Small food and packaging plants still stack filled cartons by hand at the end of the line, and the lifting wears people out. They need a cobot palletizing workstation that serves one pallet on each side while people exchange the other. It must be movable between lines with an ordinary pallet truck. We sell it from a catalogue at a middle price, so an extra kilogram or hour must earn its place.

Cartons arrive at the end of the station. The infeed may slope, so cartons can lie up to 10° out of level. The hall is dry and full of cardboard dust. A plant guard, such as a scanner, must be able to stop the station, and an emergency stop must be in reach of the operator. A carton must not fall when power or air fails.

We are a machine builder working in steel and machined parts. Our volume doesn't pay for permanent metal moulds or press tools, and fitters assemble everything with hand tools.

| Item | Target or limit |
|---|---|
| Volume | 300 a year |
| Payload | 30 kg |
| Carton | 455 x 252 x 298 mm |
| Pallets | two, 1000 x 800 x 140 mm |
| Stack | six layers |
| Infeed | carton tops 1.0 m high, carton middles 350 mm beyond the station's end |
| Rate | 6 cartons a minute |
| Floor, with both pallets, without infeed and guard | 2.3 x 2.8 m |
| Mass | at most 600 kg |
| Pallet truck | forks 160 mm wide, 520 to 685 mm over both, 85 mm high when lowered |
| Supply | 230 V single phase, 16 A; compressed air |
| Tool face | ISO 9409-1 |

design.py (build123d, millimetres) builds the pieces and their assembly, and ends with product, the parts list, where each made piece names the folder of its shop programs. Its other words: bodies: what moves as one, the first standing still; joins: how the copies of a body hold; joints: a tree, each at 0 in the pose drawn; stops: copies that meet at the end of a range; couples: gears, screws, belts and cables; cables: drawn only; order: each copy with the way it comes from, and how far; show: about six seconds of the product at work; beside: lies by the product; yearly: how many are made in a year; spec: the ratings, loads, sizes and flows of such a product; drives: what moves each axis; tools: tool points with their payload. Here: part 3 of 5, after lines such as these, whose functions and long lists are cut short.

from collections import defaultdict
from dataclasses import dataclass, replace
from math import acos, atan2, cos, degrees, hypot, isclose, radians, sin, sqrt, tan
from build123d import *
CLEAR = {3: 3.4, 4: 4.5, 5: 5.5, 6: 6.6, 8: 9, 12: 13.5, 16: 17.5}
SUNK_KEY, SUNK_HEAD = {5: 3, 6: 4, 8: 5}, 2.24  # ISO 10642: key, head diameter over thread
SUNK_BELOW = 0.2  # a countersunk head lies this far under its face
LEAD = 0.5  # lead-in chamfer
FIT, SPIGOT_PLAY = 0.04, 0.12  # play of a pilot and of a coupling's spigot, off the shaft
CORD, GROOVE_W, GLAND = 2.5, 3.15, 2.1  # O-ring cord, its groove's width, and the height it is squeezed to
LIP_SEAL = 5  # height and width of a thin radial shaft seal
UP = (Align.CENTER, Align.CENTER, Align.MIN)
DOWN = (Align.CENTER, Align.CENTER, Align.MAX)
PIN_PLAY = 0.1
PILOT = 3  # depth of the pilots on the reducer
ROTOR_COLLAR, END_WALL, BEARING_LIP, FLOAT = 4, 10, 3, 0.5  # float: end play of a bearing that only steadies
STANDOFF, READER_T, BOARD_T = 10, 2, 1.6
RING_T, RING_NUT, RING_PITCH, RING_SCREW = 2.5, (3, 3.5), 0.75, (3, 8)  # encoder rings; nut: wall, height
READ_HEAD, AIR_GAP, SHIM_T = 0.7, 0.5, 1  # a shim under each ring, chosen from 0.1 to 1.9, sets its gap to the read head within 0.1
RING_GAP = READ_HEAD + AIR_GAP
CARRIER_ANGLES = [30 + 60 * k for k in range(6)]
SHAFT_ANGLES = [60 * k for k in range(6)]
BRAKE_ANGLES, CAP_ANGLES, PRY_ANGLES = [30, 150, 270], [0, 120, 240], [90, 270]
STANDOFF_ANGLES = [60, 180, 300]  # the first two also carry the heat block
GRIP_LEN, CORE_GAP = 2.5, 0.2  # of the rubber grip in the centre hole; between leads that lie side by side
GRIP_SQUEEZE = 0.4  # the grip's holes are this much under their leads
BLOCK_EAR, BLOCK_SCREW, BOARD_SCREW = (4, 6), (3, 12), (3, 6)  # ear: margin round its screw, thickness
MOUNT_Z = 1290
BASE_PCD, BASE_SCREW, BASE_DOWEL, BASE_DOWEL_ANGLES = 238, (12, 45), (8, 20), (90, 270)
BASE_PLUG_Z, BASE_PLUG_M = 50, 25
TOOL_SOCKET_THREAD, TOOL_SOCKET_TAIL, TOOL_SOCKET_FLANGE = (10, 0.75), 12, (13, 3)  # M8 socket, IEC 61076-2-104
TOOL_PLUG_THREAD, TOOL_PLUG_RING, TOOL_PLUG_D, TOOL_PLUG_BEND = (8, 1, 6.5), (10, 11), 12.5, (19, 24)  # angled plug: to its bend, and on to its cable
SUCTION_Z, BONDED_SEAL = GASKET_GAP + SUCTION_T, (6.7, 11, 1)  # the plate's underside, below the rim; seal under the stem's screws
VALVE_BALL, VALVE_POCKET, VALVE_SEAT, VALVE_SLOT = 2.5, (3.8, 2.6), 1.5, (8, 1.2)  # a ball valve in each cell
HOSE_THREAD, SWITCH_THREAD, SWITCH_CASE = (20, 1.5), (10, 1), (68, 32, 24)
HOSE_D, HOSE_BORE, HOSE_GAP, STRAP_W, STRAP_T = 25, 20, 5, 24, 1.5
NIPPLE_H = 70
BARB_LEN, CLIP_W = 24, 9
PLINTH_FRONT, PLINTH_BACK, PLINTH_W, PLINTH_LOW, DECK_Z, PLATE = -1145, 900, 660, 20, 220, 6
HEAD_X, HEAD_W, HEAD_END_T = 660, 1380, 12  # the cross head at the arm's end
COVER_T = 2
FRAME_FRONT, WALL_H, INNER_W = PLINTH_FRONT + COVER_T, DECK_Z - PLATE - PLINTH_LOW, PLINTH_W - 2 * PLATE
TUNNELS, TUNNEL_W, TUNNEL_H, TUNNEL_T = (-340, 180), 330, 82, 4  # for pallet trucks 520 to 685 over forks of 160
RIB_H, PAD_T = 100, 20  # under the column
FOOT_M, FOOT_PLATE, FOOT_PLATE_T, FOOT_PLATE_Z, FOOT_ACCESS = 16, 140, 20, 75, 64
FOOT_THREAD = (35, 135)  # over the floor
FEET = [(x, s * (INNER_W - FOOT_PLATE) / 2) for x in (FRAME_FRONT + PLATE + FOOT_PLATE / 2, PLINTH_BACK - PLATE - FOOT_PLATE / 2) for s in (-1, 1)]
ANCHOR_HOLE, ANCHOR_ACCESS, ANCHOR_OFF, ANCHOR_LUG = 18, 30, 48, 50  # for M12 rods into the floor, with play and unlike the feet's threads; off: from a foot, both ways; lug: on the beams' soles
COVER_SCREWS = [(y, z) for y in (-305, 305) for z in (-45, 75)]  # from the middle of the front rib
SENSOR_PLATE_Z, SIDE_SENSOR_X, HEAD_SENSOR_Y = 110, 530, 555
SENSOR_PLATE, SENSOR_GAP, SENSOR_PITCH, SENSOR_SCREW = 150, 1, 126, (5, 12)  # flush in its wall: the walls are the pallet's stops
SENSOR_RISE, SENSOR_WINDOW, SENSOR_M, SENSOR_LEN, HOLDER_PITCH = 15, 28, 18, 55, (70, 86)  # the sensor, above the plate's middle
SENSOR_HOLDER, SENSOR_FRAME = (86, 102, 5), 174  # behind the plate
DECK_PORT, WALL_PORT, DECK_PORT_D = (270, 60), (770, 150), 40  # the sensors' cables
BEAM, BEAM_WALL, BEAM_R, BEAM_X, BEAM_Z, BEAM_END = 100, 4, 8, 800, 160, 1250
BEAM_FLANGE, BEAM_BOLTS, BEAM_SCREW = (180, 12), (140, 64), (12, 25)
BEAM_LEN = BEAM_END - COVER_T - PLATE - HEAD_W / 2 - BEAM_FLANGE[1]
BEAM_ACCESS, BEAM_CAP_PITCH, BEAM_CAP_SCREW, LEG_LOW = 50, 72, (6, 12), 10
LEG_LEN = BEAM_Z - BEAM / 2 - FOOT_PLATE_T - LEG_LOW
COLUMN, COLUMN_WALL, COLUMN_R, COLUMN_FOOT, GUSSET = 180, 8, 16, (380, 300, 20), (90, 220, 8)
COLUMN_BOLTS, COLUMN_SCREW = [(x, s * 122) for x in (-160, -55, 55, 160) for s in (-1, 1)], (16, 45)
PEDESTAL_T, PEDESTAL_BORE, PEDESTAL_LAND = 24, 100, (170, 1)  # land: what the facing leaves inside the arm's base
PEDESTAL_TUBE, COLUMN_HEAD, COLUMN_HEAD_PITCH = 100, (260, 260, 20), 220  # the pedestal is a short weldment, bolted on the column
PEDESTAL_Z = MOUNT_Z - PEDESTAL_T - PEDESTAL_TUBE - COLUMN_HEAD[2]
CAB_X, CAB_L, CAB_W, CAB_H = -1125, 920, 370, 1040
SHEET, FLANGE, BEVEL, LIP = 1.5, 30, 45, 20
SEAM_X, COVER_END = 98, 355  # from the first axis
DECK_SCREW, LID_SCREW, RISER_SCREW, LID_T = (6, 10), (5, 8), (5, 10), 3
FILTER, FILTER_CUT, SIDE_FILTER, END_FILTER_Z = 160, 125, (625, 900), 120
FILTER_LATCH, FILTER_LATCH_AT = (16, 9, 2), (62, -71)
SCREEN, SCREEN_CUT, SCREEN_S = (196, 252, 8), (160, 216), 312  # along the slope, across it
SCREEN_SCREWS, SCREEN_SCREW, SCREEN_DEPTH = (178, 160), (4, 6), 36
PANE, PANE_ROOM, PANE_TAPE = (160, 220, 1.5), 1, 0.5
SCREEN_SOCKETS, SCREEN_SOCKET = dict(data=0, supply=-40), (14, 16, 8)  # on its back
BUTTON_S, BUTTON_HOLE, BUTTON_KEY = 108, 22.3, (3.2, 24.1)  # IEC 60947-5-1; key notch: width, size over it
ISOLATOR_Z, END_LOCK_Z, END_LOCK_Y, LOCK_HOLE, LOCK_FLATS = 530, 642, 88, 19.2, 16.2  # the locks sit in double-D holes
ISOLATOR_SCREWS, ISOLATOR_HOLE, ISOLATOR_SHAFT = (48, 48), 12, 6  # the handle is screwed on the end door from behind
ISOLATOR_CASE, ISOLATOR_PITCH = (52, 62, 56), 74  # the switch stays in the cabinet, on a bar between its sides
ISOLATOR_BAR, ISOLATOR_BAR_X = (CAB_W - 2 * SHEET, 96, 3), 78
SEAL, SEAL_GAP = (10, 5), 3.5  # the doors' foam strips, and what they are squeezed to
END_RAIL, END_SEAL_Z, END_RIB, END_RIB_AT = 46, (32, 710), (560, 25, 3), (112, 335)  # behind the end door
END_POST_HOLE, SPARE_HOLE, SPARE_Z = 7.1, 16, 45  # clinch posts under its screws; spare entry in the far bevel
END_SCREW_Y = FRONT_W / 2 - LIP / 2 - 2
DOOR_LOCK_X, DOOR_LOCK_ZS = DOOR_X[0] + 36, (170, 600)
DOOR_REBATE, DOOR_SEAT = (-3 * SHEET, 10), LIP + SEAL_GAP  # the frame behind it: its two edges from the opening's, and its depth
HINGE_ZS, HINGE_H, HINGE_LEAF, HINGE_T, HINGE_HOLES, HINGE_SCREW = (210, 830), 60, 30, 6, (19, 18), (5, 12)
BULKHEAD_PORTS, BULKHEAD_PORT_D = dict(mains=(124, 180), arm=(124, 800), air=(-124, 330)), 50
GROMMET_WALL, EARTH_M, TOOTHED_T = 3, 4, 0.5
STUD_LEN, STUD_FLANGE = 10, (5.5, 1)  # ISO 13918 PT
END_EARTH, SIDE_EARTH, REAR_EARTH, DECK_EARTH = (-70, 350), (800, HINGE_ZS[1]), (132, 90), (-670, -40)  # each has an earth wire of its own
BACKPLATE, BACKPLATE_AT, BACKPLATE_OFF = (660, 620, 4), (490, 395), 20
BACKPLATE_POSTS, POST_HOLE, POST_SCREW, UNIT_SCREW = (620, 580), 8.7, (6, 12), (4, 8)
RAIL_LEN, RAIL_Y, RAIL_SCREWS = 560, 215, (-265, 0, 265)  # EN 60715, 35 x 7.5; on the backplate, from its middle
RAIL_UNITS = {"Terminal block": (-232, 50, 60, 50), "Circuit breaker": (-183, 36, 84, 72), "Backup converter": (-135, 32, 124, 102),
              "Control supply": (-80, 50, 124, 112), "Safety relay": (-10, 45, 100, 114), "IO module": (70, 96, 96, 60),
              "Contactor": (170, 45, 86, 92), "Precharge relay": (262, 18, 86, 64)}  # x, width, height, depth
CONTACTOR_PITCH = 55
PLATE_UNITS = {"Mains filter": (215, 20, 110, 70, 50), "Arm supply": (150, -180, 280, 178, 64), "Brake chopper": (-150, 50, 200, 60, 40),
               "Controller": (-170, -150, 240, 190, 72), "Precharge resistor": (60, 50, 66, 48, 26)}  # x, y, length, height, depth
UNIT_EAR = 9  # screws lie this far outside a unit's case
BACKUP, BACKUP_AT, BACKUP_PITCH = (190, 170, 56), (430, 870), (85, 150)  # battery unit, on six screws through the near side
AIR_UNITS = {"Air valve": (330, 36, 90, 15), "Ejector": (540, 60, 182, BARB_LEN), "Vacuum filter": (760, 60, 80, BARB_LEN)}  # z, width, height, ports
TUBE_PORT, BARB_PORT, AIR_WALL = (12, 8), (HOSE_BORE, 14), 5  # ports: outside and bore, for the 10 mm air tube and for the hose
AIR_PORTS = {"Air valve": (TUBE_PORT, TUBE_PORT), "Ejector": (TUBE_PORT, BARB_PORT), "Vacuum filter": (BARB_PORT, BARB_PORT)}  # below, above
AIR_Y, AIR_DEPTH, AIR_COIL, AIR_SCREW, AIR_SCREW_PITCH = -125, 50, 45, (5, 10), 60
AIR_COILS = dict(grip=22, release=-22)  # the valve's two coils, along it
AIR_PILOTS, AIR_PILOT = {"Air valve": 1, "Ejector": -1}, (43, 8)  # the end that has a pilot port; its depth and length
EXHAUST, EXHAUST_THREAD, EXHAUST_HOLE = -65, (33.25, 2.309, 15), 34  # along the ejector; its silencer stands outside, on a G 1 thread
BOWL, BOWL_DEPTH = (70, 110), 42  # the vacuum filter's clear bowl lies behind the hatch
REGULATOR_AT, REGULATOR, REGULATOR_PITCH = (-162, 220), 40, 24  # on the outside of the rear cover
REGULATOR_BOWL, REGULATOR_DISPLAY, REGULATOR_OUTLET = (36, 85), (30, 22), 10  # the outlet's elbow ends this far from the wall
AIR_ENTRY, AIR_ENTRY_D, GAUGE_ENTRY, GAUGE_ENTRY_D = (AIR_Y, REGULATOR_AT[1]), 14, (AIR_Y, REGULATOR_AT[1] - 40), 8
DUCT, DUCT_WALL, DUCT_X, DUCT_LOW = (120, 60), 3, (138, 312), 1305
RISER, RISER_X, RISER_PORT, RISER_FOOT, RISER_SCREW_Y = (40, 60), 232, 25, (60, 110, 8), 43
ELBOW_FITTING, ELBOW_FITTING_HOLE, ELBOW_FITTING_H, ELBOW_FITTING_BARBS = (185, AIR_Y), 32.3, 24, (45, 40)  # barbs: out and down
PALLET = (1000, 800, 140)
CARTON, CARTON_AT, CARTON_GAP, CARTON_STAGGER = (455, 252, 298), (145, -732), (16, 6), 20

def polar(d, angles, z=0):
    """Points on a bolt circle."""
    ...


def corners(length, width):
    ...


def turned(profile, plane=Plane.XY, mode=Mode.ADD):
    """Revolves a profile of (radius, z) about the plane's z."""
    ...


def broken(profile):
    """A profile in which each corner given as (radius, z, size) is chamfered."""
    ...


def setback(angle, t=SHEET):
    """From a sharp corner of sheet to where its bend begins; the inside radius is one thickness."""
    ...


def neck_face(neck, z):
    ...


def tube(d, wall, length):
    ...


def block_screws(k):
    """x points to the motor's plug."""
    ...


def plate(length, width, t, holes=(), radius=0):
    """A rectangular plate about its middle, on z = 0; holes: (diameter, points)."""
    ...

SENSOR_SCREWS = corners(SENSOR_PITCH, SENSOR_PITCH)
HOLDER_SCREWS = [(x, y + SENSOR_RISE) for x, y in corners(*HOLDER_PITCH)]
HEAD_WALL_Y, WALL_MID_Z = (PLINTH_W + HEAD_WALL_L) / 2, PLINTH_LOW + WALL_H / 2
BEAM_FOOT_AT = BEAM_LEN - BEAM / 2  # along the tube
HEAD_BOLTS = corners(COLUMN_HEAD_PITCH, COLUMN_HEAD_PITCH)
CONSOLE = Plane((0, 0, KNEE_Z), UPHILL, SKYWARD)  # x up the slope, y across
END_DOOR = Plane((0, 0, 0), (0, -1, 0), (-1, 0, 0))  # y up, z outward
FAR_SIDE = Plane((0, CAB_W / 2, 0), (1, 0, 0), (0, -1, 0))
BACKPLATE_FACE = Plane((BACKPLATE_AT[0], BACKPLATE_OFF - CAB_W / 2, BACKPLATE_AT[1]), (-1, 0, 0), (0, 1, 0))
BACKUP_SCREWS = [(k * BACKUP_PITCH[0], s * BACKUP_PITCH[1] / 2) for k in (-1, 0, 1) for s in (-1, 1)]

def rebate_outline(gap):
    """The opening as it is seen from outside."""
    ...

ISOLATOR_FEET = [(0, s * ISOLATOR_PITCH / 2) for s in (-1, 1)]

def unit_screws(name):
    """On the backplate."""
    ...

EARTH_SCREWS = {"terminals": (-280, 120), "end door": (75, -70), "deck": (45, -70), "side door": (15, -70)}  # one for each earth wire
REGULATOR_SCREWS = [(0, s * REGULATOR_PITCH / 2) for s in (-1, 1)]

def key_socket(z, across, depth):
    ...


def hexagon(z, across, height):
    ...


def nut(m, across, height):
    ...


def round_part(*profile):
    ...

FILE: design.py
def foam_strip(outline):
    """Laid along the inside of an outline, and drawn as thick as it is before the door shuts."""
    with BuildPart() as strip:
        with BuildSketch():
            Polygon(*outline, align=None)
            offset(amount=-SEAL[0], kind=Kind.INTERSECTION, mode=Mode.SUBTRACT)
        extrude(amount=SEAL[1])
    return strip.part


def make_side_door_seal():
    return foam_strip(rebate_outline(DOOR_REBATE[0] + setback(90)))


def make_end_door_seal():
    w, (low, high) = END_SCREW_Y + SEAL[0] / 2, END_SEAL_Z
    return foam_strip([(-w, low), (w, low), (w, high), (-w, high)])


def make_standoff():
    with BuildPart() as post:
        hexagon(0, 5.5, STANDOFF)
        Cylinder(1.5, 6, align=DOWN)
        with Locations((0, 0, STANDOFF)):
            Hole(1.5, 6)
    return post.part


def o_ring(bottom):
    """As it lies in its groove."""
    with BuildPart() as ring:
        Torus(bottom + CORD / 2 - (CORD - GLAND) / 2, CORD / 2)
    return ring.part


def lip_seal(j):
    """z = 0 on its outer face; the lip is drawn as it stands free."""
    r, out, w = j.skirt_d / 2, j.seal_d / 2 + 0.1, LIP_SEAL
    return round_part((r + 0.6, 0), (out, 0), (out, w, 0.3), (out - 1.3, w), (out - 1.3, 1.3), (r + 1.6, 1.3), (r + 1, w - 0.8), (r - 0.2, w - 1.4), (r + 0.6, 1.3))


def make_levelling_foot():
    """z = 0 on the floor, under its rubber pad."""
    low, top = FOOT_THREAD
    with BuildPart() as foot:
        turned([(0, 0), (38, 0), (38, 3), (40, 3), (40, 8), (16, 22), (FOOT_M / 2, 26), (FOOT_M / 2, top), (0, top)])
        hexagon(26, 24, low - 26)
        key_socket(top, 8, 6)
    return foot.part


def gear_sizes(j):
    """Inside a strain wave unit: the cup's radius, the output ring's back, the wave generator's two faces, the input's radius."""
    return 0.36 * j.body_d, j.seat_z - 6, j.back_z - 8 - 0.3 * j.body_len, j.back_z - 8, j.core.rotor_bore / 2 + 2


def reducer_case(j):
    """Circular spline, outer ring of the crossed roller bearing, and input cover."""
    cup, ring, wave, mouth, hub = gear_sizes(j)
    r, out, boss, face, front = (j.body_d - FIT) / 2, j.out_d / 2 + 0.4, j.core.motor_d / 2, j.seat_z - j.flange_t, j.out_z + PILOT + 1
    (_, d, width), low, cover = j.core.input_bearing, j.input_bearing_z, max(hub, race(j.core.input_bearing) / 2) + 0.4
    with BuildPart() as case:
        turned(broken([(out, front), (r, front, LEAD), (r, face), (j.coupling.d / 2, face, LEAD), (j.coupling.d / 2, j.seat_z, LEAD), (r, j.seat_z),
                       (r, j.back_z, LEAD), (boss, j.back_z), (boss, j.back_z + PILOT, LEAD), (cover, j.back_z + PILOT),
                       (cover, low + width), (d / 2, low + width), (d / 2, low), (cover, low), (cover, mouth + 0.4),
                       (cup + 0.4, mouth + 0.4), (cup + 0.4, wave), (cup + 3, wave), (cup + 3, ring + 0.3), (out, ring + 0.3)]))
        with Locations(*polar(j.pcd, j.screw_angles, j.seat_z)):
            Hole(CLEAR[j.screw[0]] / 2, j.flange_t)
        with Locations(*polar(j.carrier_pcd, CARRIER_ANGLES, j.back_z)):
            Hole(j.carrier_screw[0] / 2, 10)
    return case.part


def reducer_output(j):
    """Inner ring of the crossed roller bearing, with the flexspline's cup."""
    cup, ring, _, mouth, _ = gear_sizes(j)
    bore, r = j.core.tube[0] / 2 + 1, j.out_d / 2
    with BuildPart() as output:
        turned(broken([(bore, j.out_z), (r, j.out_z, LEAD), (r, ring), (cup, ring), (cup, mouth), (cup - 1, mouth), (cup - 1, ring), (bore, ring)]))
        with Locations(*polar(j.out_pcd, j.out_angles, j.out_z)):
            Cylinder(j.out_screw[0] / 2, 2 * j.out_screw[0], align=UP, mode=Mode.SUBTRACT)
    return output.part


def wave_generator(j):
    """On the unit's hollow input shaft, which the input bearing centres and holds both ways."""
    cup, _, wave, mouth, hub = gear_sizes(j)
    (seat, _, width), low = j.core.input_bearing, j.input_bearing_z
    with BuildPart() as generator:
        turned(broken([(j.bore / 2, wave), (cup - 1.3, wave, 1), (cup - 1.3, mouth, 1), (hub, mouth), (hub, low), (seat / 2, low),
                       (seat / 2, low + width), (hub, low + width), (hub, j.input_z), (j.bore / 2, j.input_z, LEAD)]))
        with Locations(*polar(j.core.shaft_pcd, SHAFT_ANGLES, j.input_z)):
            Hole(j.core.shaft_screw / 2, 12)
    return generator.part


def stator_slots(k):
    """Sketch of the slots that the winding fills."""
    inner, outer = k.gap_d / 2 + 1.5, k.motor_d / 2 - k.rim - 1
    with BuildSketch() as slots:
        with PolarLocations((inner + outer) / 2, k.slots):
            Rectangle(outer - inner, 1.7 * k.gap_d / k.slots)
    return slots.sketch


def stator_stack(j):
    k = j.core
    slots = stator_slots(k)
    with BuildPart() as stack:
        with BuildSketch(Plane.XY.offset(j.stack_z)):
            Circle(k.motor_d / 2)
            Circle(k.gap_d / 2, mode=Mode.SUBTRACT)
            add(slots, mode=Mode.SUBTRACT)
        extrude(amount=j.stack)
    return stack.part


def stator_winding(j):
    k, top = j.core, j.stack_z + j.stack
    inner, outer = k.gap_d / 2 + 1, k.motor_d / 2 - k.rim
    slots = Pos(0, 0, j.stack_z) * stator_slots(k)
    with BuildPart() as winding:
        extrude(slots, j.stack)
        for face, end in ((j.stack_z, j.stack_z - k.winding), (top, top + k.winding)):
            turned(broken([(inner, face), (outer, face), (outer, end, 1.5), (inner, end, 1.5)]))
    return winding.part


def motor_rotor(j):
    k = j.core
    r = k.gap_d / 2 - 0.6
    with BuildPart() as rotor:
        with BuildSketch(Plane.XY.offset(j.stack_z)):
            Circle(r)
            Circle(k.rotor_bore / 2, mode=Mode.SUBTRACT)
            with PolarLocations(r, k.slots * 7 // 12 * 2):  # gaps between the magnets
                Rectangle(4, 1, mode=Mode.SUBTRACT)
        extrude(amount=j.stack)
    return rotor.part


def race(bearing):
    """The diameter of a ball bearing's inner ring."""
    bore, d, _ = bearing
    return bore + 0.32 * (d - bore)


def bearing_ring(bearing, outer):
    (bore, d, width), play = bearing, 0.1 * outer
    back, land, ball = (d if outer else bore) / 2, race(bearing) / 2 + 0.3 * outer, (d - bore) / 8 + play
    crest = race(bearing) / 2 + ball
    return round_part((back, 0), (land, 0), (land, width / 2 - ball), (crest, width / 2 - ball), (crest, width / 2 + ball), (land, width / 2 + ball),
                      (land, width), (back, width))


def brake_body(k):
    """Friction plate, armature and coil; z = 0 on the carrier."""
    hub, disc, r, t = k.shoulder_d / 2 + 1.2, k.brake_pcd / 2 - 4.5, k.brake_d / 2, k.brake_t
    pilot = (k.lip_d - FIT) / 2
    with BuildPart() as body:
        turned(broken([(hub, -2), (pilot, -2, 0.3), (pilot, 0), (r, 0), (r, 5), (r - 1, 5), (r - 1, 5.5), (r, 5.5), (r, t, LEAD), (hub, t),
                       (hub, 5), (disc, 5), (disc, 2), (hub, 2)]))
        with Locations(*polar(k.brake_pcd, BRAKE_ANGLES, t)):
            Hole(CLEAR[k.brake_screw[0]] / 2, t)
        with Locations(*polar(k.brake_pcd, STANDOFF_ANGLES, t)):
            Hole(1.5, 7.5)
    return body.part


def brake_disc(k):
    """Lined disc on a hub with a D bore."""
    bore, hub, r, top = k.bearing[0] / 2 + 0.03, k.shoulder_d / 2 + 0.8, k.brake_pcd / 2 - 5, k.brake_t + 2
    with BuildPart() as disc:
        turned([(bore, -BEARING_LIP), (hub, -BEARING_LIP), (hub, 2.1), (r, 2.1), (r, 4.9), (hub, 4.9), (hub, top), (bore, top)])
        with BuildSketch(Plane.XY.offset(LEAD)):
            Circle(hub)
            with Locations((bore - k.flat, 0)):
                Rectangle(2 * hub, 2 * hub, align=(Align.MAX, Align.CENTER), mode=Mode.SUBTRACT)
        extrude(amount=top - LEAD)
    return disc.part

def motor_encoder_ring(k):
    """Stands on a shim on the brake's hub; a set screw holds it on the shaft's flat."""
    blank = tube(k.ring_d, (k.ring_d - k.bearing[0] - FIT) / 2, STANDOFF - 2 - SHIM_T - RING_GAP)
    with BuildPart() as ring:
        add(blank)
        with Locations(neck_face(k.ring_d / 2, RING_SCREW[0])):
            Cylinder(RING_SCREW[0] / 2, k.ring_d / 2, align=DOWN, mode=Mode.SUBTRACT)
    return ring.part


def shim(shaft, d):
    return tube(d, (d - shaft - PIN_PLAY) / 2, SHIM_T)


def output_encoder_ring(j):
    """z = 0 under its nut; its hub reaches through the reader to a shim on the bearing's inner ring."""
    k = j.core
    (bore, _, width), hub = k.tube_bearing, k.tube[0] / 2
    foot = j.tube_bearing_z + width + SHIM_T - j.nut_z
    return round_part((bore / 2, foot, 0.3), (hub, foot), (hub, -RING_T), (k.ring_d / 2, -RING_T), (k.ring_d / 2, 0), (bore / 2, 0))


def ring_nut(k):
    m, (wall, height) = k.tube_bearing[0], RING_NUT
    with BuildPart() as ring:
        with BuildSketch():
            Circle(m / 2 + wall)
            Circle(m / 2, mode=Mode.SUBTRACT)
            with PolarLocations(m / 2 + wall, 4):  # for a pin socket
                Rectangle(wall, wall, mode=Mode.SUBTRACT)
        extrude(amount=height)
    return ring.part


def encoder_reader(k):
    """Reads the motor's ring below it and the output's above."""
    with BuildPart() as reader:
        with BuildSketch():
            Circle(k.brake_d / 2)
            Circle(k.tube[0] / 2 + 1, mode=Mode.SUBTRACT)
            with Locations(*polar(k.brake_pcd, STANDOFF_ANGLES)):
                Circle(1.6, mode=Mode.SUBTRACT)
        extrude(amount=READER_T)
        with Locations((0, k.ring_d / 2 - 3, READER_T / 2)):
            Box(8, 5, READER_T + 2 * READ_HEAD)
    return reader.part


def plug(p):
    # Header and plug are one piece, with z = 0 on the board and the lead leaving along +x
    header = p.lead_z / 2
    with BuildPart() as pair:
        with Locations((-p.depth / 2, 0)):
            Box(p.depth, p.width, p.height, align=UP)
        chamfer(pair.edges().filter_by(Axis.Z).group_by(Axis.X)[0], p.depth / 4)  # the key
        with BuildSketch(Plane.XY.offset(header)):
            with Locations((-p.depth / 2, 0)):
                Rectangle(p.depth + 2, p.width + 2)
                Rectangle(p.depth - 1, p.width - 1, mode=Mode.SUBTRACT)
        extrude(amount=0.5, mode=Mode.SUBTRACT)
    return pair.part


def heat_pad(k, t):
    """Placed as the heat block is."""
    inner, (reach, width) = block_screws(k)[0][0] - BLOCK_EAR[0], k.bridge
    with BuildPart() as pad:
        with Locations(((inner + reach) / 2, 0)):
            Box(reach - inner - 2, width - 2, t, align=UP)
    return pad.part


def lead_grip(k):
    """Rubber plug that holds the leads in the board's centre hole, so that no twist reaches their plugs; z = 0 under its collar."""
    # It is slit to each hole, and goes on after the leads are threaded
    r, core = k.board_bore / 2 + 0.15, k.wire["power"]
    with BuildPart() as grip:
        turned(broken([(0, -GRIP_LEN), (r, -GRIP_LEN, LEAD), (r, 0), (r + 1.5, 0), (r + 1.5, 1, LEAD), (0, 1)]))
        with BuildSketch():
            with Locations((0, k.lane)):
                SlotCenterToCenter(core + CORE_GAP, core - GRIP_SQUEEZE, rotation=90)
            with Locations((0, -k.lane)):
                Circle((k.wire["bus"] - GRIP_SQUEEZE) / 2)
        extrude(amount=GRIP_LEN, both=True, mode=Mode.SUBTRACT)
    return grip.part


def make_tool_socket():
    (m, _), (d, t), (mate, _, reach) = TOOL_SOCKET_THREAD, TOOL_SOCKET_FLANGE, TOOL_PLUG_THREAD
    floor = t - reach - LEAD
    return round_part((0, -TOOL_SOCKET_TAIL), (m / 2, -TOOL_SOCKET_TAIL, LEAD), (m / 2, 0), (d / 2, 0), (d / 2, t, LEAD), (mate / 2, t), (mate / 2, floor), (0, floor))


def make_tool_plug_ring():
    """z = 0 on its front end."""
    (m, _, reach), (d, length) = TOOL_PLUG_THREAD, TOOL_PLUG_RING
    return round_part((m / 2 - 0.7, 0), (m / 2, 0, 0.4), (m / 2, reach), (d / 2, reach), (d / 2, length), (m / 2 - 0.7, length))


def make_tool_plug():
    """Placed as its ring is; the cable leaves along +x."""
    (rise, run), r, cup, neck = TOOL_PLUG_BEND, TOOL_PLUG_D / 2, TOOL_PLUG_THREAD[0] / 2 - 0.75, TOOL_PLUG_RING[1] + 0.1
    with BuildPart() as body:
        turned(broken([(0, 0), (cup, 0), (cup, neck), (r, neck), (r, rise + r, 3), (0, rise + r)]))
        with Locations(neck_face(run, rise)):
            Cylinder(r - 0.8, run, align=DOWN)
    return body.part


def make_valve_ball():
    with BuildPart() as ball:
        Sphere(VALVE_BALL / 2)
    return ball.part


def strap_offset(pipe):
    return pipe[0] / 2 + HOSE_GAP + HOSE_D / 2


def hose_strap(pipe):
    """Wraps link and hose; the hose lies toward +x."""
    with BuildPart() as strap:
        with BuildSketch():
            for grow, mode in ((STRAP_T, Mode.ADD), (0, Mode.SUBTRACT)):
                big, small, apart = pipe[0] / 2 + grow, HOSE_D / 2 + LEAD + grow, strap_offset(pipe)
                c = (big - small) / apart
                s = sqrt(1 - c * c)
                with BuildLine():
                    back = ThreePointArc((big * c, big * s), (-big, 0), (big * c, -big * s))
                    nose = ThreePointArc((apart + small * c, -small * s), (apart + small, 0), (apart + small * c, small * s))
                    Line(back @ 1, nose @ 0)
                    Line(nose @ 1, back @ 0)
                make_face(mode=mode)
        extrude(amount=STRAP_W / 2, both=True)
    return strap.part


def panel_part(m, head, behind=40, bore=0):
    """A part for a round hole: its head's profile above z = 0, a thread of 14, and its body behind."""
    return round_part((bore, -behind), (m / 2 - 1, -behind), (m / 2 - 1, -14), (m / 2, -14), (m / 2, 0), *head, (bore, head[-1][1]))


def keyed(body):
    """With the lug that lies in its hole's notch."""
    width, over = BUTTON_KEY
    with BuildPart() as part:
        add(body)
        Box(over - BUTTON_HOLE / 2 - 0.2, width - 0.2, SHEET - 0.1, align=(Align.MIN, Align.CENTER, Align.MAX))
    return part.part


def make_push_button():
    return panel_part(22, [(14.5, 0), (14.5, 7, 1.5), (11.5, 7), (11.5, 9, LEAD)])


def make_emergency_stop():
    return keyed(panel_part(22, [(15, 0), (15, 10), (9, 10), (9, 20), (20, 20), (20, 28), (14, 33), (6, 35)], behind=48))


def make_service_socket():
    """Its cap hangs on a strap toward +x."""
    body = panel_part(22, [(14, 0), (14, 6), (13, 6), (13, 7), (14, 7), (14, 12, 1.5)], behind=30)
    with BuildPart() as capped:
        add(body)
        with BuildSketch():
            with Locations((22, 0)):
                RectangleRounded(28, 20, 5)
        extrude(amount=5)
    return capped.part


def make_release_switch():
    body = keyed(panel_part(22, [(14.5, 0), (14.5, 7, 1.5), (10, 7), (10, 20, 1)]))
    with BuildPart() as switch:
        add(body)
        with Locations((0, 0, 20)):
            Box(2, 9, 12, mode=Mode.SUBTRACT)
    return switch.part


def make_beacon_base():
    return panel_part(22, [(30, 0), (30, 22, 1)], behind=25)


def make_beacon_dome():
    with BuildPart() as dome:
        with Locations((0, 0, 12)):
            Sphere(30)
            Sphere(28, mode=Mode.SUBTRACT)
        split(bisect_by=Plane.XY.offset(22))
    return dome.part


def make_pallet_sensor():
    return panel_part(SENSOR_M, [(12, 0), (12, 3, LEAD), (8, 3), (8, 2.5)], behind=SENSOR_LEN)


def make_mains_inlet():
    return panel_part(32, [(24, 0), (24, 6, 1), (20, 6), (20, 34, 1), (16, 34), (16, 10)], behind=30)


def make_base_connector():
    return panel_part(BASE_PLUG_M, [(16, 0), (16, 6), (14, 6), (14, 12), (17, 12), (17, 26, 1), (12, 26), (12, 32)], behind=18)


def barb(tip):
    """A hose barb that ends at the plane and points along its z."""
    r = HOSE_BORE / 2
    teeth = [p for z in (-16, -10, -4) for p in ((r, z), (r + 0.4, z), (r, z + 4))]
    turned([(0, -BARB_LEN), (r, -BARB_LEN), *teeth, (0, 0)], tip)


def make_hose_end():
    # The stretch of the hose that is pushed over a barb, with z = 0 at the barb's tip; it is one with the hose
    return round_part((HOSE_BORE / 2, -BARB_LEN), (HOSE_D / 2, -BARB_LEN), (HOSE_D / 2, 0), (HOSE_BORE / 2, 0))


def make_hose_clip():
    """Its worm lies toward +x."""
    r = HOSE_D / 2 - 0.2
    with BuildPart() as clip:
        Cylinder(r + 0.7, CLIP_W)
        with Locations((r + 3.5, 0)):
            Box(8, 13, CLIP_W + 2)
        with Locations(Plane.XZ * Pos(r + 4, 0)):
            Cylinder(3.5, 11, align=UP)
        Cylinder(r, CLIP_W + 2, mode=Mode.SUBTRACT)
    return clip.part


def make_bonded_seal():
    bore, d, t = BONDED_SEAL
    return tube(d, (d - bore) / 2, t)


def make_hose_nipple():
    m = HOSE_THREAD[0]
    with BuildPart() as nipple:
        turned([(0, -9), (m / 2, -9), (m / 2, NIPPLE_H - BARB_LEN), (0, NIPPLE_H - BARB_LEN)])
        barb(Plane.XY.offset(NIPPLE_H))
        hexagon(0, 27, 10)
        Hole(7)
    return nipple.part


def make_hose_elbow():
    """Bulkhead elbow; its upper barb points to -x."""
    outlet, (out, down), r = Plane((0, 0, ELBOW_FITTING_H), (0, 1, 0), (-1, 0, 0)), ELBOW_FITTING_BARBS, HOSE_BORE / 2
    with BuildPart() as elbow:
        turned(broken([(0, BARB_LEN - down), (r, BARB_LEN - down), (r, -14), (16, -14), (16, 0), (20, 0), (20, 5, 1), (14, 5), (14, ELBOW_FITTING_H + 13, 3), (0, ELBOW_FITTING_H + 13)]))
        barb(Plane((0, 0, -down), (1, 0, 0), (0, 0, -1)))
        barb(outlet.offset(out))
        with Locations(outlet):
            Cylinder(r, out - BARB_LEN, align=UP)
            Cylinder(7, out, align=UP, mode=Mode.SUBTRACT)
        with Locations((0, 0, ELBOW_FITTING_H + 8)):
            Cylinder(8, 80, align=DOWN, mode=Mode.SUBTRACT)
    return elbow.part


def make_vacuum_switch():
    with BuildPart() as switch:
        with BuildSketch():
            RectangleRounded(*SWITCH_CASE[:2], 3)
        extrude(amount=SWITCH_CASE[2])
        Cylinder(SWITCH_THREAD[0] / 2, 8, align=DOWN)
        with Locations((0, 0, SWITCH_CASE[2])):
            Box(30, 16, 1, mode=Mode.SUBTRACT)
    return switch.part


def make_isolator_front():
    """A plate in a raised frame."""
    with BuildPart() as front:
        with BuildSketch():
            RectangleRounded(64, 64, 5)
        extrude(amount=11)
        with BuildSketch(Plane.XY.offset(10)):
            RectangleRounded(56, 56, 2)
        extrude(amount=1, mode=Mode.SUBTRACT)
        Cylinder(ISOLATOR_HOLE / 2 + 1, 10, align=UP, mode=Mode.SUBTRACT)
        with Locations(*corners(*ISOLATOR_SCREWS)):
            Cylinder(UNIT_SCREW[0] / 2, UNIT_SCREW[1], align=UP, mode=Mode.SUBTRACT)
    return front.part


def make_isolator_knob():
    """Its hub slides off the switch's square shaft when the door is taken off."""
    hub = ISOLATOR_HOLE / 2 + 0.9
    with BuildPart() as knob:
        turned([(0, 0.2), (hub, 0.2), (hub, 10), (26, 10), (24, 24), (0, 24)])
        with BuildSketch(Plane.XY.offset(24)):
            SlotOverall(46, 12, rotation=90)
        extrude(amount=22)
        Box(ISOLATOR_SHAFT + 0.3, ISOLATOR_SHAFT + 0.3, 16, align=UP, mode=Mode.SUBTRACT)
    return knob.part


def make_isolator_switch():
    """z = 0 on its bar."""
    with BuildPart() as switch:
        Box(ISOLATOR_CASE[0], ISOLATOR_PITCH + 12, 3, align=UP)
        Box(*ISOLATOR_CASE, align=UP)
        Box(ISOLATOR_SHAFT, ISOLATOR_SHAFT, ISOLATOR_BAR_X + SEAL_GAP + 12, align=UP)
        chamfer(switch.faces().sort_by(Axis.Z)[-1].edges(), 1.5)
        with Locations(*ISOLATOR_FEET):
            Hole(CLEAR[UNIT_SCREW[0]] / 2)
    return switch.part


LOCK_LEN, CAM_T, CAM_REACH, CAM_W, CAM_RAMP = 16, 3, 42, 18, (6, 2.2)  # ramp: width, rise


def make_lock_barrel():
    """Two flats on its thread keep it from turning in the door."""
    blank = round_part((6.1, -LOCK_LEN), (9.5, -LOCK_LEN), (9.5, 0), (14, 0), (14, 1.5), (11, 4.5), (8.1, 4.5), (8.1, 0), (6.1, 0))
    with BuildPart() as barrel:
        add(blank)
        with GridLocations(LOCK_FLATS - 0.2 + LOCK_HOLE, 0, 2, 1):
            Box(LOCK_HOLE, LOCK_HOLE, LOCK_LEN, align=DOWN, mode=Mode.SUBTRACT)
    return barrel.part


def make_lock_core():
    with BuildPart() as core:
        turned([(0, -LOCK_LEN - 0.2), (6, -LOCK_LEN - 0.2), (6, 0.1), (8, 0.1), (8, 4.5), (0, 4.5)])
        with Locations((0, 0, 4.5)):
            Box(2.5, 16, 4, mode=Mode.SUBTRACT)
        with Locations((0, 0, -LOCK_LEN - 0.2)):
            Box(8, 8, CAM_T - 0.3, align=DOWN)
        with Locations((0, 0, -LOCK_LEN - CAM_T)):
            Cylinder(2.5, 10, align=UP, mode=Mode.SUBTRACT)
    return core.part


def make_lock_knob():
    """A core with a flared wing, by which the door is pulled open."""
    core = make_lock_core()
    with BuildPart() as knob:
        add(core)
        with Locations((0, 0, 0.1)):
            Cylinder(8, 20, align=UP)
        with BuildSketch(Plane.XZ):
            Polygon((-2.5, 5), (2.5, 5), (5, 22), (-5, 22), align=None)
        extrude(amount=17, both=True)
        with Locations((0, 0, 22)):
            Box(2, 8, 10, mode=Mode.SUBTRACT)
    return knob.part


def lock_cam(grip):
    """Cranked tongue; it catches this far behind the door's face, and its ramps draw the door onto its seal."""
    root, tip, crank = -LOCK_LEN - 0.2, -grip, 18
    front, back = (crank, crank + CAM_T) if tip > root else (crank + CAM_T, crank)
    with BuildPart() as cam:
        with BuildSketch(Plane.XZ):
            Polygon((-10, root), (-10, root - CAM_T), (back, root - CAM_T), (back, tip - CAM_T), (CAM_REACH, tip - CAM_T),
                    (CAM_REACH, tip), (front, tip), (front, root), align=None)
        extrude(amount=CAM_W / 2, both=True)
        with BuildSketch(Plane.YZ.offset(CAM_REACH)):
            Polygon((CAM_W / 2, tip), (CAM_W / 2 - CAM_RAMP[0], tip), (CAM_W / 2, tip - CAM_RAMP[1]), align=None)
            mirror(about=Plane.YZ)
        extrude(amount=crank + CAM_T + 1 - CAM_REACH, mode=Mode.SUBTRACT)
        with Locations((0, 0, root)):
            Box(8.1, 8.1, CAM_T, align=DOWN, mode=Mode.SUBTRACT)
    return cam.part


def hinge_leaf(side):
    """z = 0 on the panel, the pin along y at the height of the leaves' faces. The fixed leaf has the outer knuckles and the pin."""
    r, third, m = HINGE_T - 0.5, HINGE_H / 3, HINGE_SCREW[0]
    with BuildPart() as leaf:
        with Locations((side * (HINGE_LEAF + 0.3) / 2, 0, 0)):
            Box(HINGE_LEAF - 0.3, HINGE_H, HINGE_T, align=UP)
        with Locations(Plane.XZ * Pos(0, HINGE_T)):
            Cylinder(r, HINGE_H)
            if side > 0:
                Cylinder(r + 0.3, third + 0.2, mode=Mode.SUBTRACT)
                Cylinder(2.5, HINGE_H)
            else:
                with Locations((0, 0, third), (0, 0, -third)):
                    Cylinder(r + 0.3, third, mode=Mode.SUBTRACT)
                Cylinder(2.55, HINGE_H, mode=Mode.SUBTRACT)
        with Locations(*[(side * HINGE_HOLES[0], s * HINGE_HOLES[1], HINGE_T) for s in (-1, 1)]):
            CounterSinkHole(CLEAR[m] / 2, SUNK_HEAD * m / 2 + SUNK_BELOW, HINGE_T, 90)
    return leaf.part


def filter_unit(fan):
    """Louvred grille on a frame that snaps into the cut-out; z = 0 on the panel, y up."""
    body, deep = FILTER_CUT - 0.6, 60 if fan else 22
    with BuildPart() as unit:
        with BuildSketch():
            RectangleRounded(FILTER, FILTER, 6)
        extrude(amount=8)
        chamfer(unit.faces().sort_by(Axis.Z)[-1].edges(), 3)
        with BuildSketch():
            RectangleRounded(body, body, 3)
            Rectangle(body - 4, body - 4, mode=Mode.SUBTRACT)
        extrude(amount=-deep)
        with GridLocations(0, 9, 1, 15):
            Box(FILTER - 26, 4.5, 8, align=UP, mode=Mode.SUBTRACT)
        with Locations((*FILTER_LATCH_AT, 8)):  # slider that opens the grille
            Box(*FILTER_LATCH, align=UP)
        for s in (-1, 1):  # barbs
            with BuildSketch(Plane.XZ):
                Polygon((s * body / 2, -SHEET - 0.3), (s * (body / 2 + 0.9), -SHEET - 0.3), (s * body / 2, -SHEET - 6), align=None)
            extrude(amount=10, both=True)
        if fan:
            with Locations((0, 0, -deep)):
                Box(body - 4, body - 4, 3, align=UP)
                Cylinder(57, 3, align=UP, mode=Mode.SUBTRACT)
                Box(body - 4, 5, 3, align=UP)
                Cylinder(22, 26, align=UP)
            with Locations((0, 0, 15 - deep)):
                with PolarLocations(37, 7):
                    Box(36, 26, 1.5, rotation=(35, 0, 0))
    return unit.part


def make_screen_case():
    length, width, t = SCREEN
    with BuildPart() as case:
        with BuildSketch():
            RectangleRounded(length, width, 5)
        extrude(amount=t)
        with BuildSketch():
            RectangleRounded(SCREEN_CUT[0] - 1, SCREEN_CUT[1] - 1, 3)
        extrude(amount=-SCREEN_DEPTH)
        with Locations((0, 0, t)):
            Box(PANE[0] + 2 * PANE_ROOM, PANE[1] + 2 * PANE_ROOM, PANE[2] + PANE_TAPE, align=DOWN, mode=Mode.SUBTRACT)
        with Locations(*[(0, y, -SCREEN_DEPTH) for y in SCREEN_SOCKETS.values()]):
            Box(*SCREEN_SOCKET, align=DOWN)
        with Locations(*corners(*SCREEN_SCREWS)):
            Cylinder(SCREEN_SCREW[0] / 2, t - 2, align=UP, mode=Mode.SUBTRACT)
    return case.part


def make_screen_glass():
    return plate(*PANE)


def make_screen_tape():
    """The pane's soft bed."""
    with BuildPart() as tape:
        with BuildSketch():
            Rectangle(*PANE[:2])
            offset(amount=-6, mode=Mode.SUBTRACT)
        extrude(amount=PANE_TAPE)
    return tape.part


def grommet(hole, t, w=GROMMET_WALL):
    """Its groove takes a wall from z = 0 to t."""
    r = hole / 2
    with BuildPart() as ring:
        turned([(r - w, -w), (r + w, -w), (r + w, 0), (r, 0), (r, t), (r + w, t), (r + w, t + w), (r - w, t + w)])
    return ring.part


def make_sheet_grommet():
    return grommet(BULKHEAD_PORT_D, SHEET)


def make_plate_grommet():
    return grommet(DECK_PORT_D, PLATE)


def make_duct_grommet():
    return grommet(RISER_PORT, DUCT_WALL)


def make_air_grommet():
    return grommet(AIR_ENTRY_D, SHEET, GROMMET_WALL / 2)


def make_blind_grommet():
    w, r = GROMMET_WALL / 2, SPARE_HOLE / 2
    return round_part((0, -SHEET - w), (r + w, -SHEET - w), (r + w, -SHEET), (r, -SHEET), (r, 0), (r + w, 0), (r + w, w, 1), (0, w))


def make_cable_bush():
    """Grips the pressure switch's cable in the rear cover; z = 0 on the cover."""
    bore, r = 2.1, GAUGE_ENTRY_D / 2 + 0.15
    return round_part((bore, -8), (r, -8, LEAD), (r, 0), (r + 1.5, 0), (r + 1.5, 2, LEAD), (bore, 2))


def make_earth_stud():
    (d, t), r = STUD_FLANGE, EARTH_M / 2
    return round_part((0, 0), (d / 2, 0), (d / 2, t), (r, t), (r, STUD_LEN, LEAD), (0, STUD_LEN))


def make_earth_nut():
    return nut(EARTH_M, 7, 3.2)


def make_toothed_washer():
    with BuildPart() as washer:
        with BuildSketch():
            Circle(4)
            Circle(2.15, mode=Mode.SUBTRACT)
            with PolarLocations(4, 8):
                Rectangle(1.8, 1, mode=Mode.SUBTRACT)
        extrude(amount=TOOTHED_T)
    return washer.part


RAIL_SECTION = [(12.5, 1), (12.5, 7.5), (17.5, 7.5), (17.5, 6.5), (13.5, 6.5), (13.5, 0)]  # EN 60715, half of it


def make_rail():
    with BuildPart() as rail:
        with BuildSketch(Plane.YZ):
            Polygon(*RAIL_SECTION[::-1], *[(-y, z) for y, z in RAIL_SECTION], align=None)
        extrude(amount=RAIL_LEN / 2, both=True)
        with Locations(*[(x, 0) for x in RAIL_SCREWS]):
            Hole(CLEAR[UNIT_SCREW[0]] / 2)
    return rail.part


def make_earth_tag():
    """Its barrel points along +y."""
    with BuildPart() as tag:
        Cylinder(4.5, 1, align=UP)
        Box(5, 18, 1, align=(Align.CENTER, Align.MIN, Align.MIN))
        with Locations(Plane.XZ * Pos(0, 2.8, -14)):
            Cylinder(2.8, 8)
        Hole(2.15)
    return tag.part


def rail_unit(name):
    """A case that clips on the rail, with a row of terminals above and below; z = 0 on the backplate."""
    _, width, height, depth = RAIL_UNITS[name]
    with BuildPart() as unit:
        with Locations((0, 0, 4)):
            Box(width, height, 0.7 * depth, align=UP)
            Box(width, min(45, height - 20), depth - 4, align=UP)
        with BuildSketch(Plane.YZ):  # the rail's room, with a barb on each side
            half = [(17.5, 4), (16.9, 6.5), (17.5, 6.5), (17.5, 7.5)]
            Polygon(*half, *[(-y, z) for y, z in half[::-1]], align=None)
            with Locations((19.5, 4), (-19.5, 4)):
                Rectangle(1, 24)
        extrude(amount=width / 2, both=True, mode=Mode.SUBTRACT)
        with Locations((0, 0, 4 + 0.7 * depth)):
            with GridLocations(11, height - 10, width // 12, 2):
                Hole(2.5, 4)
    return unit.part


def plate_unit(name):
    """A finned case with screw ears and a terminal strip along its top."""
    x, y, length, height, depth = PLATE_UNITS[name]
    with BuildPart() as unit:
        Box(length + 2 * UNIT_EAR + 12, height, 2, align=UP)
        Box(length, height, depth, align=UP)
        with Locations(*[(px - x, py - y) for px, py in unit_screws(name)]):
            Hole(CLEAR[UNIT_SCREW[0]] / 2)
        with Locations((0, -8, depth)):
            with GridLocations(14, 0, length // 16, 1):
                Box(5, height - 36, 3, align=DOWN, mode=Mode.SUBTRACT)
        with Locations((0, height / 2, depth)):
            Box(length - 16, 24, 16, mode=Mode.SUBTRACT)
    return unit.part


def make_backup_supply():
    """z = 0 on the cabinet's side."""
    with BuildPart() as unit:
        with BuildSketch():
            RectangleRounded(*BACKUP[:2], 4)
        extrude(amount=BACKUP[2])
        with Locations(*BACKUP_SCREWS):
            Cylinder(UNIT_SCREW[0] / 2, UNIT_SCREW[1] + 1, align=UP, mode=Mode.SUBTRACT)
    return unit.part


BOWL_SEAT = Plane((-AIR_UNITS["Vacuum filter"][1] / 2, 0, BOWL_DEPTH), (0, 1, 0), (-1, 0, 0))


def air_unit(name):
    """Ports below and above; the valve has two coils in front, the ejector its exhaust behind. z = 0 on the cover, y up."""
    (_, width, height, port), (inlet, outlet), depth = AIR_UNITS[name], AIR_PORTS[name], AIR_DEPTH
    with BuildPart() as unit:
        with BuildSketch():
            RectangleRounded(width, height, 4)
        extrude(amount=depth)
        if name == "Air valve":
            with Locations(*[(0, y, depth) for y in AIR_COILS.values()]):
                Cylinder(0.4 * width, AIR_COIL, align=UP)
        elif name == "Ejector":
            with Locations((0, EXHAUST)):
                Cylinder(EXHAUST_THREAD[0] / 2, EXHAUST_THREAD[2] + 5, align=UP, mode=Mode.SUBTRACT)
        else:
            with Locations(BOWL_SEAT):
                Cylinder(BOWL[0] / 2 + 3, width / 4, align=DOWN)
                Cylinder(BOWL[0] / 2 - 10, BOWL[1] - 15, align=UP)  # the element
        for end, (d, bore) in ((-1, inlet), (1, outlet)):
            with Locations(Plane((0, 0, depth / 2), (1, 0, 0), (0, end, 0))):
                Cylinder(d / 2, height / 2 + port, align=UP)
                Cylinder(bore / 2, height / 2 + port, align=UP, mode=Mode.SUBTRACT)
        with Locations(Plane.XZ * Pos(0, depth / 2)):  # inside, the passage is as wide as the upper port
            Cylinder(outlet[1] / 2, height - 2 * AIR_WALL, mode=Mode.SUBTRACT)
        if name in AIR_PILOTS:
            with Locations(Plane((0, AIR_PILOTS[name] * height / 2, AIR_PILOT[0]), (1, 0, 0), (0, AIR_PILOTS[name], 0))):
                Cylinder(5, AIR_PILOT[1], align=UP)
                Cylinder(2, AIR_PILOT[1], align=UP, mode=Mode.SUBTRACT)
        with Locations(*[(0, s * AIR_SCREW_PITCH / 2) for s in (-1, 1)]):
            Cylinder(AIR_SCREW[0] / 2, 11, align=UP, mode=Mode.SUBTRACT)
    return unit.part


def make_filter_bowl():
    r, length = BOWL[0] / 2, BOWL[1]
    return round_part((r - 3, 0), (r, 0), (r, length, 6), (0, length), (0, length - 3), (r - 3, length - 3, 4))


def make_silencer():
    """z = 0 on the cover."""
    (d, _, length), r = EXHAUST_THREAD, 22
    with BuildPart() as silencer:
        turned(broken([(12, -length), (d / 2, -length, 1), (d / 2, 8), (r, 8), (r, 88, 3), (0, 88), (0, 80), (12, 80)]))
        hexagon(0, 41, 8)
        Cylinder(12, 8, align=UP, mode=Mode.SUBTRACT)
        with Locations((0, 0, 48)), PolarLocations(17, 12):
            Box(12, 3, 56, mode=Mode.SUBTRACT)
    return silencer.part


def make_filter_regulator():
    """Knob above, bowl and drain below, display in front; the plant's hose couples on toward -x, an elbow leads to the wall. z = 0 on the cover, y up."""
    half, (bowl_d, bowl), (display, proud), elbow = REGULATOR / 2, REGULATOR_BOWL, REGULATOR_DISPLAY, AIR_ENTRY[0] - REGULATOR_AT[0]
    with BuildPart() as unit:
        Box(REGULATOR, REGULATOR, REGULATOR, align=UP)
        low = -half - bowl
        turned(broken([(0, low - 15), (4, low - 15), (4, low - 6), (7, low - 6), (7, low), (bowl_d / 2, low, 6), (bowl_d / 2, 0), (14, 0), (14, half + 12),
                       (16, half + 12), (15, half + 40, 2), (0, half + 40)]), Plane((0, 0, half), (1, 0, 0), (0, 1, 0)))
        turned([(0, 0), (8, 0), (8, half + 8), (6, half + 8), (6, half + 16), (7, half + 17), (7, half + 22), (5.5, half + 28), (3.6, half + 28), (3.6, half), (0, half)],
               Plane((0, 0, half), (0, 1, 0), (-1, 0, 0)))
        with Locations(neck_face(elbow, half)):
            Cylinder(7, elbow, align=DOWN)
        with Locations((elbow, 0, REGULATOR_OUTLET)):
            Cylinder(9, half, align=UP)
        with Locations((0, 0, REGULATOR)):
            Box(display, display, proud, align=UP)
        with Locations((0, 0, REGULATOR + proud)):
            Box(display - 6, display / 2, 1, mode=Mode.SUBTRACT)
        with Locations(*REGULATOR_SCREWS):
            Cylinder(AIR_SCREW[0] / 2, 11, align=UP, mode=Mode.SUBTRACT)
    return unit.part


def make_pallet():
    length, width, height = PALLET
    deck, leg = 36, (100, 150)
    with BuildPart() as pallet:
        with BuildSketch(Plane.XY.offset(height)):
            RectangleRounded(length, width, 30)
        extrude(amount=-deck)
        for inset, mode, top, drop in ((0, Mode.ADD, height - deck, height - deck), (10, Mode.SUBTRACT, height, height - 8)):
            with BuildSketch(Plane.XY.offset(top)):
                with GridLocations((length - leg[0]) / 2 - 20, (width - leg[1]) / 2 - 20, 3, 3):
                    RectangleRounded(leg[0] - inset, leg[1] - inset, 28)
            extrude(amount=-drop, taper=5, mode=mode)
    return pallet.part


def make_carton():
    with BuildPart() as carton:
        Box(*CARTON, align=UP)
        chamfer(carton.edges(), 3)
        with Locations((0, 0, CARTON[2])):  # where the flaps meet
            Box(CARTON[0], 2, 3, mode=Mode.SUBTRACT)
    return carton.part


# ---------------------------------------------------------------- where each copy stands, and the order of assembly

PLACES, BODIES, JOINS, CABLES = defaultdict(list), defaultdict(list, frame=[]), [], []
FLIP = Rot(180, 0, 0)
X, Y, Z = Vector(1, 0, 0), Vector(0, 1, 0), Vector(0, 0, 1)


def frame_at(origin, x, z):
    return Plane(origin, x, z).location


def point(frame, *at):
    return (frame * Pos(*at)).position


def way(frame, *along):
    return point(frame, *(along or (0, 0, 1))) - frame.position


def rounded(vector):
    return [round(v, 5) for v in vector]


def put(piece, place, body="frame"):
    PLACES[piece].append(place)
    BODIES[body].append(name := f"{piece}-{len(PLACES[piece])}")
    return name


def step(copies, start, travel):
    return {"put": [copies] if isinstance(copies, str) else list(copies), "from": rounded(start), "travel": travel}


def reach_in(copies, at, first, via, last):
    """Brought in through an opening. Told from its place outward: a first move, over to a point inside, and out."""
    return {"put": [copies] if isinstance(copies, str) else list(copies), "path": [rounded(move) for move in (first, via - at - first, last)]}


def group(name, steps, start, travel):
    """Built aside, then brought in as one."""
    return [{"group": name, "steps": steps}, step("@" + name, start, travel)]


def join(how, copy, *others):
    JOINS.extend([copy, other, how] for other in others)
    return copy


def screws(kind, size, frame, points, body="frame", deep=0):
    """Screws at points of a frame, their heads toward its z; deep is the way through what stands over them."""
    return step([put(f"{kind} screw M{size[0]}x{size[1]}", frame * Pos(*p), body) for p in points], way(frame), size[1] + deep + 3)


def clinch_nuts(frame, points, sheet, body="frame"):
    """Pressed in from the side that the frame's z points to."""
    return step([join("press", put("Clinch nut", frame * Pos(*p), body), sheet) for p in points], way(frame), 5)


def panel_mount(piece, m, frame, sheet=SHEET, opening=None):
    """A part through a round hole from the front, and its nut from behind."""
    part, back = put(piece, frame), -way(frame)
    ring = put(f"Panel nut M{m}", frame * Pos(0, 0, -sheet) * FLIP)
    return [step(part, -back, 60), reach_in(ring, frame.position, back * 55, *opening) if opening else step(ring, back, 55)]


DECK, CAB = Pos(0, 0, DECK_Z), Pos(CAB_X, 0, DECK_Z)
BACKPLATE_FRAME = CAB * BACKPLATE_FACE.location
UNITS = BACKPLATE_FRAME * Pos(0, 0, BACKPLATE[2])
REAR_WALL = frame_at((COVER_END, 0, DECK_Z), Y, X)
STUD_SEAT = SHEET + STUD_FLANGE[1]  # from a panel's outer face
REAR_STUD, DECK_TAG = REAR_WALL * Pos(*REAR_EARTH, -STUD_SEAT) * Rot(0, 180, 0), DECK * Pos(*DECK_EARTH)
SIDES = (-1, 1)
SIDE_OPENING = point(CAB, 420, 60, 640), Y * 300
SENSORS = [frame_at((SIDE_SENSOR_X, s * PLINTH_W / 2, SENSOR_PLATE_Z), -s * X, s * Y) for s in SIDES]  # on the walls' faces, y up
SENSORS += [frame_at((HEAD_X, s * HEAD_SENSOR_Y, SENSOR_PLATE_Z), -Y, -X) for s in SIDES]


def lay_foot(place, plate_z):
    """Screwed in from below; set and locked from above, through the access hole."""
    return [step(put("Levelling foot", place), -Z, FOOT_THREAD[1] + 5), step(put("Foot nut", place * Pos(0, 0, plate_z + FOOT_PLATE_T)), Z, 140)]


def earth_tag(frame, body="frame"):
    """A ring terminal on a toothed washer, which bites through the coat."""
    return [step(put("Toothed washer", frame, body), way(frame), 12), step(put("Earth tag", frame * Pos(0, 0, TOOTHED_T), body), way(frame), 12)]


def earth_screw(frame):
    return [*earth_tag(frame), screws("Button", UNIT_SCREW, frame, [(0, 0, TOOTHED_T + 1)])]


def earth_stud(frame, sheet, body="frame"):
    """A stud welded on a panel's inner face and masked from the coat, with its tag and nut; the frame lies on the stud's flange."""
    stud = join("weld", put("Earth stud", frame * Pos(0, 0, -STUD_FLANGE[1]), body), sheet)
    return [step(stud, way(frame), 12), *earth_tag(frame, body), step(put("Earth nut", frame * Pos(0, 0, TOOTHED_T + 1), body), way(frame), 12)]


def hose_end(tip, fitting, body="frame"):
    """The vacuum hose on a barb, under a worm clip; the frame stands on the barb's tip."""
    end = join("press", put("Hose end", tip, body), fitting)
    return [step(end, way(tip), BARB_LEN + 2), step(join("clamp", put("Hose clip", tip * Pos(0, 0, -BARB_LEN / 2), body), end), way(tip), BARB_LEN)]

def lay_plinth():
    """Welded upside down on its deck (MIG fillets); then feet, sensors and cover."""
    under = DECK_Z - PLATE
    deck = put("Deck", Pos(0, 0, under))
    welded = lambda piece, place, *others: join("weld", put(piece, place), deck, *others)
    pad = welded("Column pad", Pos(0, 0, under - PAD_T))
    walls = [welded("Side wall", frame_at((0, y, PLINTH_LOW), X, -Y)) for y in (PLATE - PLINTH_W / 2, PLINTH_W / 2)]
    ribs = [welded("Column rib", frame_at((s * COLUMN_FOOT[0] / 2, 0, under - RIB_H / 2), s * Y, s * X), *walls) for s in SIDES]
    front_frame = frame_at((FRAME_FRONT, 0, WALL_MID_Z), Y, X)
    front = welded("Front rib", front_frame, *walls)
    back = welded("Back wall", frame_at((PLINTH_BACK - PLATE, 0, WALL_MID_Z), Y, X), *walls)
    heads = [welded("Head wall", frame_at((HEAD_X + PLATE * (s < 0), s * HEAD_WALL_Y, WALL_MID_Z), s * Y, s * X), wall) for s, wall in zip(SIDES, walls)]
    ends = [welded("Head end", frame_at(((HEAD_X + PLINTH_BACK) / 2, s * HEAD_W / 2 + HEAD_END_T * (s < 0), WALL_MID_Z), X, -Y), back, head) for s, head in zip(SIDES, heads)]
    tunnels = [join("weld", put("Fork tunnel", Pos(x, 0, PLINTH_LOW + TUNNEL_H + TUNNEL_T) * Rot(0, 0, 90)), *walls) for x in TUNNELS]
    plates = [join("weld", put("Foot plate", Pos(x, y, FOOT_PLATE_Z) * Rot(0, 0, -90 * (y < 0))), walls[y > 0], back if x > 0 else front) for x, y in FEET]
    steps = [step(part, -Z, 220) for part in (deck, pad, walls, ribs, front, back, heads, ends, tunnels, plates)]
    steps += [step(join("weld", put("Sensor frame", face * Pos(0, 0, -2 * PLATE)), wall), -Z, 220) for face, wall in zip(SENSORS, walls + heads)]
    steps.append(step(join("snap", put("Plate grommet", Pos(*DECK_PORT, under)), deck), Z, 15))
    for s, wall in zip(SIDES, walls):
        steps.append(step(join("snap", put("Plate grommet", frame_at((WALL_PORT[0], s * PLINTH_W / 2, WALL_PORT[1]), X, -s * Y)), wall), -s * Y, 15))
    for x, y in FEET:
        steps += lay_foot(Pos(x, y), FOOT_PLATE_Z)
    steps += earth_screw(DECK_TAG)
    for k, face in enumerate(SENSORS, 1):
        behind, heads_at = face * Pos(0, SENSOR_RISE, -PLATE), face * Pos(0, 0, -SUNK_BELOW)
        fitted = [step(put("Sensor holder", behind * Pos(0, 0, -SENSOR_HOLDER[2])), way(face), 10), *panel_mount("Pallet sensor", SENSOR_M, behind, SENSOR_HOLDER[2]),
                  step(put("Sensor plate", face * Pos(0, 0, -PLATE)), way(face), 10), screws("Sunk", SENSOR_SCREW, heads_at, HOLDER_SCREWS)]
        steps += [*group(f"sensor {k}", fitted, way(face), 70), screws("Sunk", SENSOR_SCREW, heads_at, SENSOR_SCREWS)]
    steps.append(step(put("Plinth cover", front_frame * Pos(0, PLATE / 2, -COVER_T)), -X, 20))
    steps.append(screws("Button", DECK_SCREW, front_frame * Pos(0, 0, -COVER_T) * Rot(0, 180, 0), COVER_SCREWS))
    return group("plinth", steps, Z, 50)


def lay_beam(s):
    """Outrigger that steadies the station."""
    root = frame_at((BEAM_X, s * HEAD_W / 2, BEAM_Z), -s * X, s * Y)
    start, foot = root * Pos(0, 0, BEAM_FLANGE[1]), Pos(BEAM_X, s * (HEAD_W / 2 + BEAM_FLANGE[1] + BEAM_FOOT_AT))
    beam = put("Beam tube", start)
    sole = join("weld", put("Beam sole", foot * Pos(ANCHOR_LUG / 2, 0, LEG_LOW + LEG_LEN)), beam)
    steps = [step(beam, Z, 10), step(join("weld", put("Beam flange", root), beam), -s * Y, 30),
             step(join("weld", put("Beam end", start * Pos(0, 0, BEAM_LEN)), beam), s * Y, 30), step(sole, -Z, 30),
             step(join("weld", put("Beam leg", foot * Pos(0, 0, LEG_LOW)), sole), -Z, 30), *lay_foot(foot, LEG_LOW + LEG_LEN),
             step(put("Beam cap", start * Pos(0, 0, BEAM_LEN + PLATE)), s * Y, 20),
             screws("Cap", BEAM_CAP_SCREW, start * Pos(0, 0, BEAM_LEN + PLATE + COVER_T), corners(BEAM_CAP_PITCH, BEAM_CAP_PITCH))]
    return [*group("near beam" if s < 0 else "far beam", steps, s * Y, 60), screws("Cap", BEAM_SCREW, start, corners(*BEAM_BOLTS))]


def lay_column():
    top = DECK * Pos(0, 0, COLUMN_FOOT[2])
    foot = put("Column foot", DECK)
    column = join("weld", put("Column tube", top), foot)
    gussets = [join("weld", put("Gusset", top * frame_at((s * COLUMN / 2, s * GUSSET[2] / 2, 0), s * X, -s * Y)), foot, column) for s in SIDES]
    parting = Pos(0, 0, PEDESTAL_Z)
    steps = [step(foot, Z, 10), step(column, Z, 30), *[step(g, s * X, 120) for g, s in zip(gussets, SIDES)],
             step(join("weld", put("Column head", parting * Pos(0, 0, -COLUMN_HEAD[2])), column), Z, 30)]
    sole, on_sole = put("Pedestal flange", parting), parting * Pos(0, 0, COLUMN_HEAD[2])
    neck = join("weld", put("Pedestal tube", on_sole), sole)
    seat = join("weld", put("Pedestal", Pos(0, 0, MOUNT_Z - PEDESTAL_T)), neck)
    spots = polar(BASE_PCD, BASE_DOWEL_ANGLES, MOUNT_Z - BASE_DOWEL[1] / 2)
    pins = [join("press", put(piece, Pos(p)), seat) for piece, p in zip(("Base dowel", "Diamond dowel"), spots)]
    return [*group("column", steps, Z, 50), screws("Cap", COLUMN_SCREW, top, COLUMN_BOLTS),
            *group("pedestal", [step(part, Z, 30) for part in (sole, neck, seat, pins)], Z, 50), screws("Cap", COLUMN_SCREW, on_sole, HEAD_BOLTS)]


def lay_lock(frame, door, turning, opening=None, pieces=("Lock barrel", "Lock core", "Lock cam")):
    """Quarter-turn lock; its cam points along the frame's x."""
    front = step([put(pieces[0], frame, door), put(pieces[1], frame, turning)], way(frame), 30)
    behind = [put("Panel nut M19", frame * Pos(0, 0, -SHEET) * FLIP, door), put(pieces[2], frame, turning),
              put("Button screw M5x8", frame * Pos(0, 0, -LOCK_LEN - 0.2 - CAM_T) * FLIP, turning)]
    return [front, *[reach_in(part, frame.position, way(frame) * -90, *opening) if opening else step(part, -way(frame), 40) for part in behind]]


def lay_backplate():
    steps = [step(put("Backplate", BACKPLATE_FRAME), Y, 10), step(rail := put("Mounting rail", UNITS * Pos(0, RAIL_Y)), Y, 20),
             screws("Button", UNIT_SCREW, UNITS * Pos(0, RAIL_Y, 1), [(x, 0) for x in RAIL_SCREWS])]
    slots = [(name, x) for name, (x, *_) in RAIL_UNITS.items()] + [("Contactor", RAIL_UNITS["Contactor"][0] + CONTACTOR_PITCH)]
    steps += [step(join("snap", put(name, UNITS * Pos(x, RAIL_Y)), rail), Y, 20) for name, x in slots]
    for name, (x, y, *_) in PLATE_UNITS.items():
        steps += [step(put(name, UNITS * Pos(x, y)), Y, 30), screws("Button", UNIT_SCREW, UNITS * Pos(0, 0, 2), unit_screws(name))]
    for at in EARTH_SCREWS.values():
        steps += earth_screw(UNITS * Pos(*at))
    return [*group("backplate", steps, Y, 400), screws("Button", POST_SCREW, UNITS, corners(*BACKPLATE_POSTS))]


DESK, END_LIPS = CAB * CONSOLE.location, CAB * END_DOOR.location * Pos(0, 0, -SHEET)
END_FACE = END_LIPS * Pos(0, 0, SEAL_GAP + SHEET)
ISOLATOR_SEAT = CAB * END_DOOR.location * Pos(0, ISOLATOR_Z, -ISOLATOR_BAR_X)
END_STUD, SIDE_STUD = END_FACE * Pos(*END_EARTH, -STUD_SEAT) * Rot(0, 180, 0), CAB * FAR_SIDE.location * Pos(*SIDE_EARTH, STUD_SEAT) * Rot(0, 0, 180)
FAR_FACE = CAB * frame_at((0, CAB_W / 2, 0), -X, Y)  # x toward the operator's end, y up, z outward
DOOR_LOCKS = {"lower lock": (DOOR_LOCK_ZS[0], "Lock barrel", "Lock core"), "upper lock": (DOOR_LOCK_ZS[1], "Knob barrel", "Lock knob")}
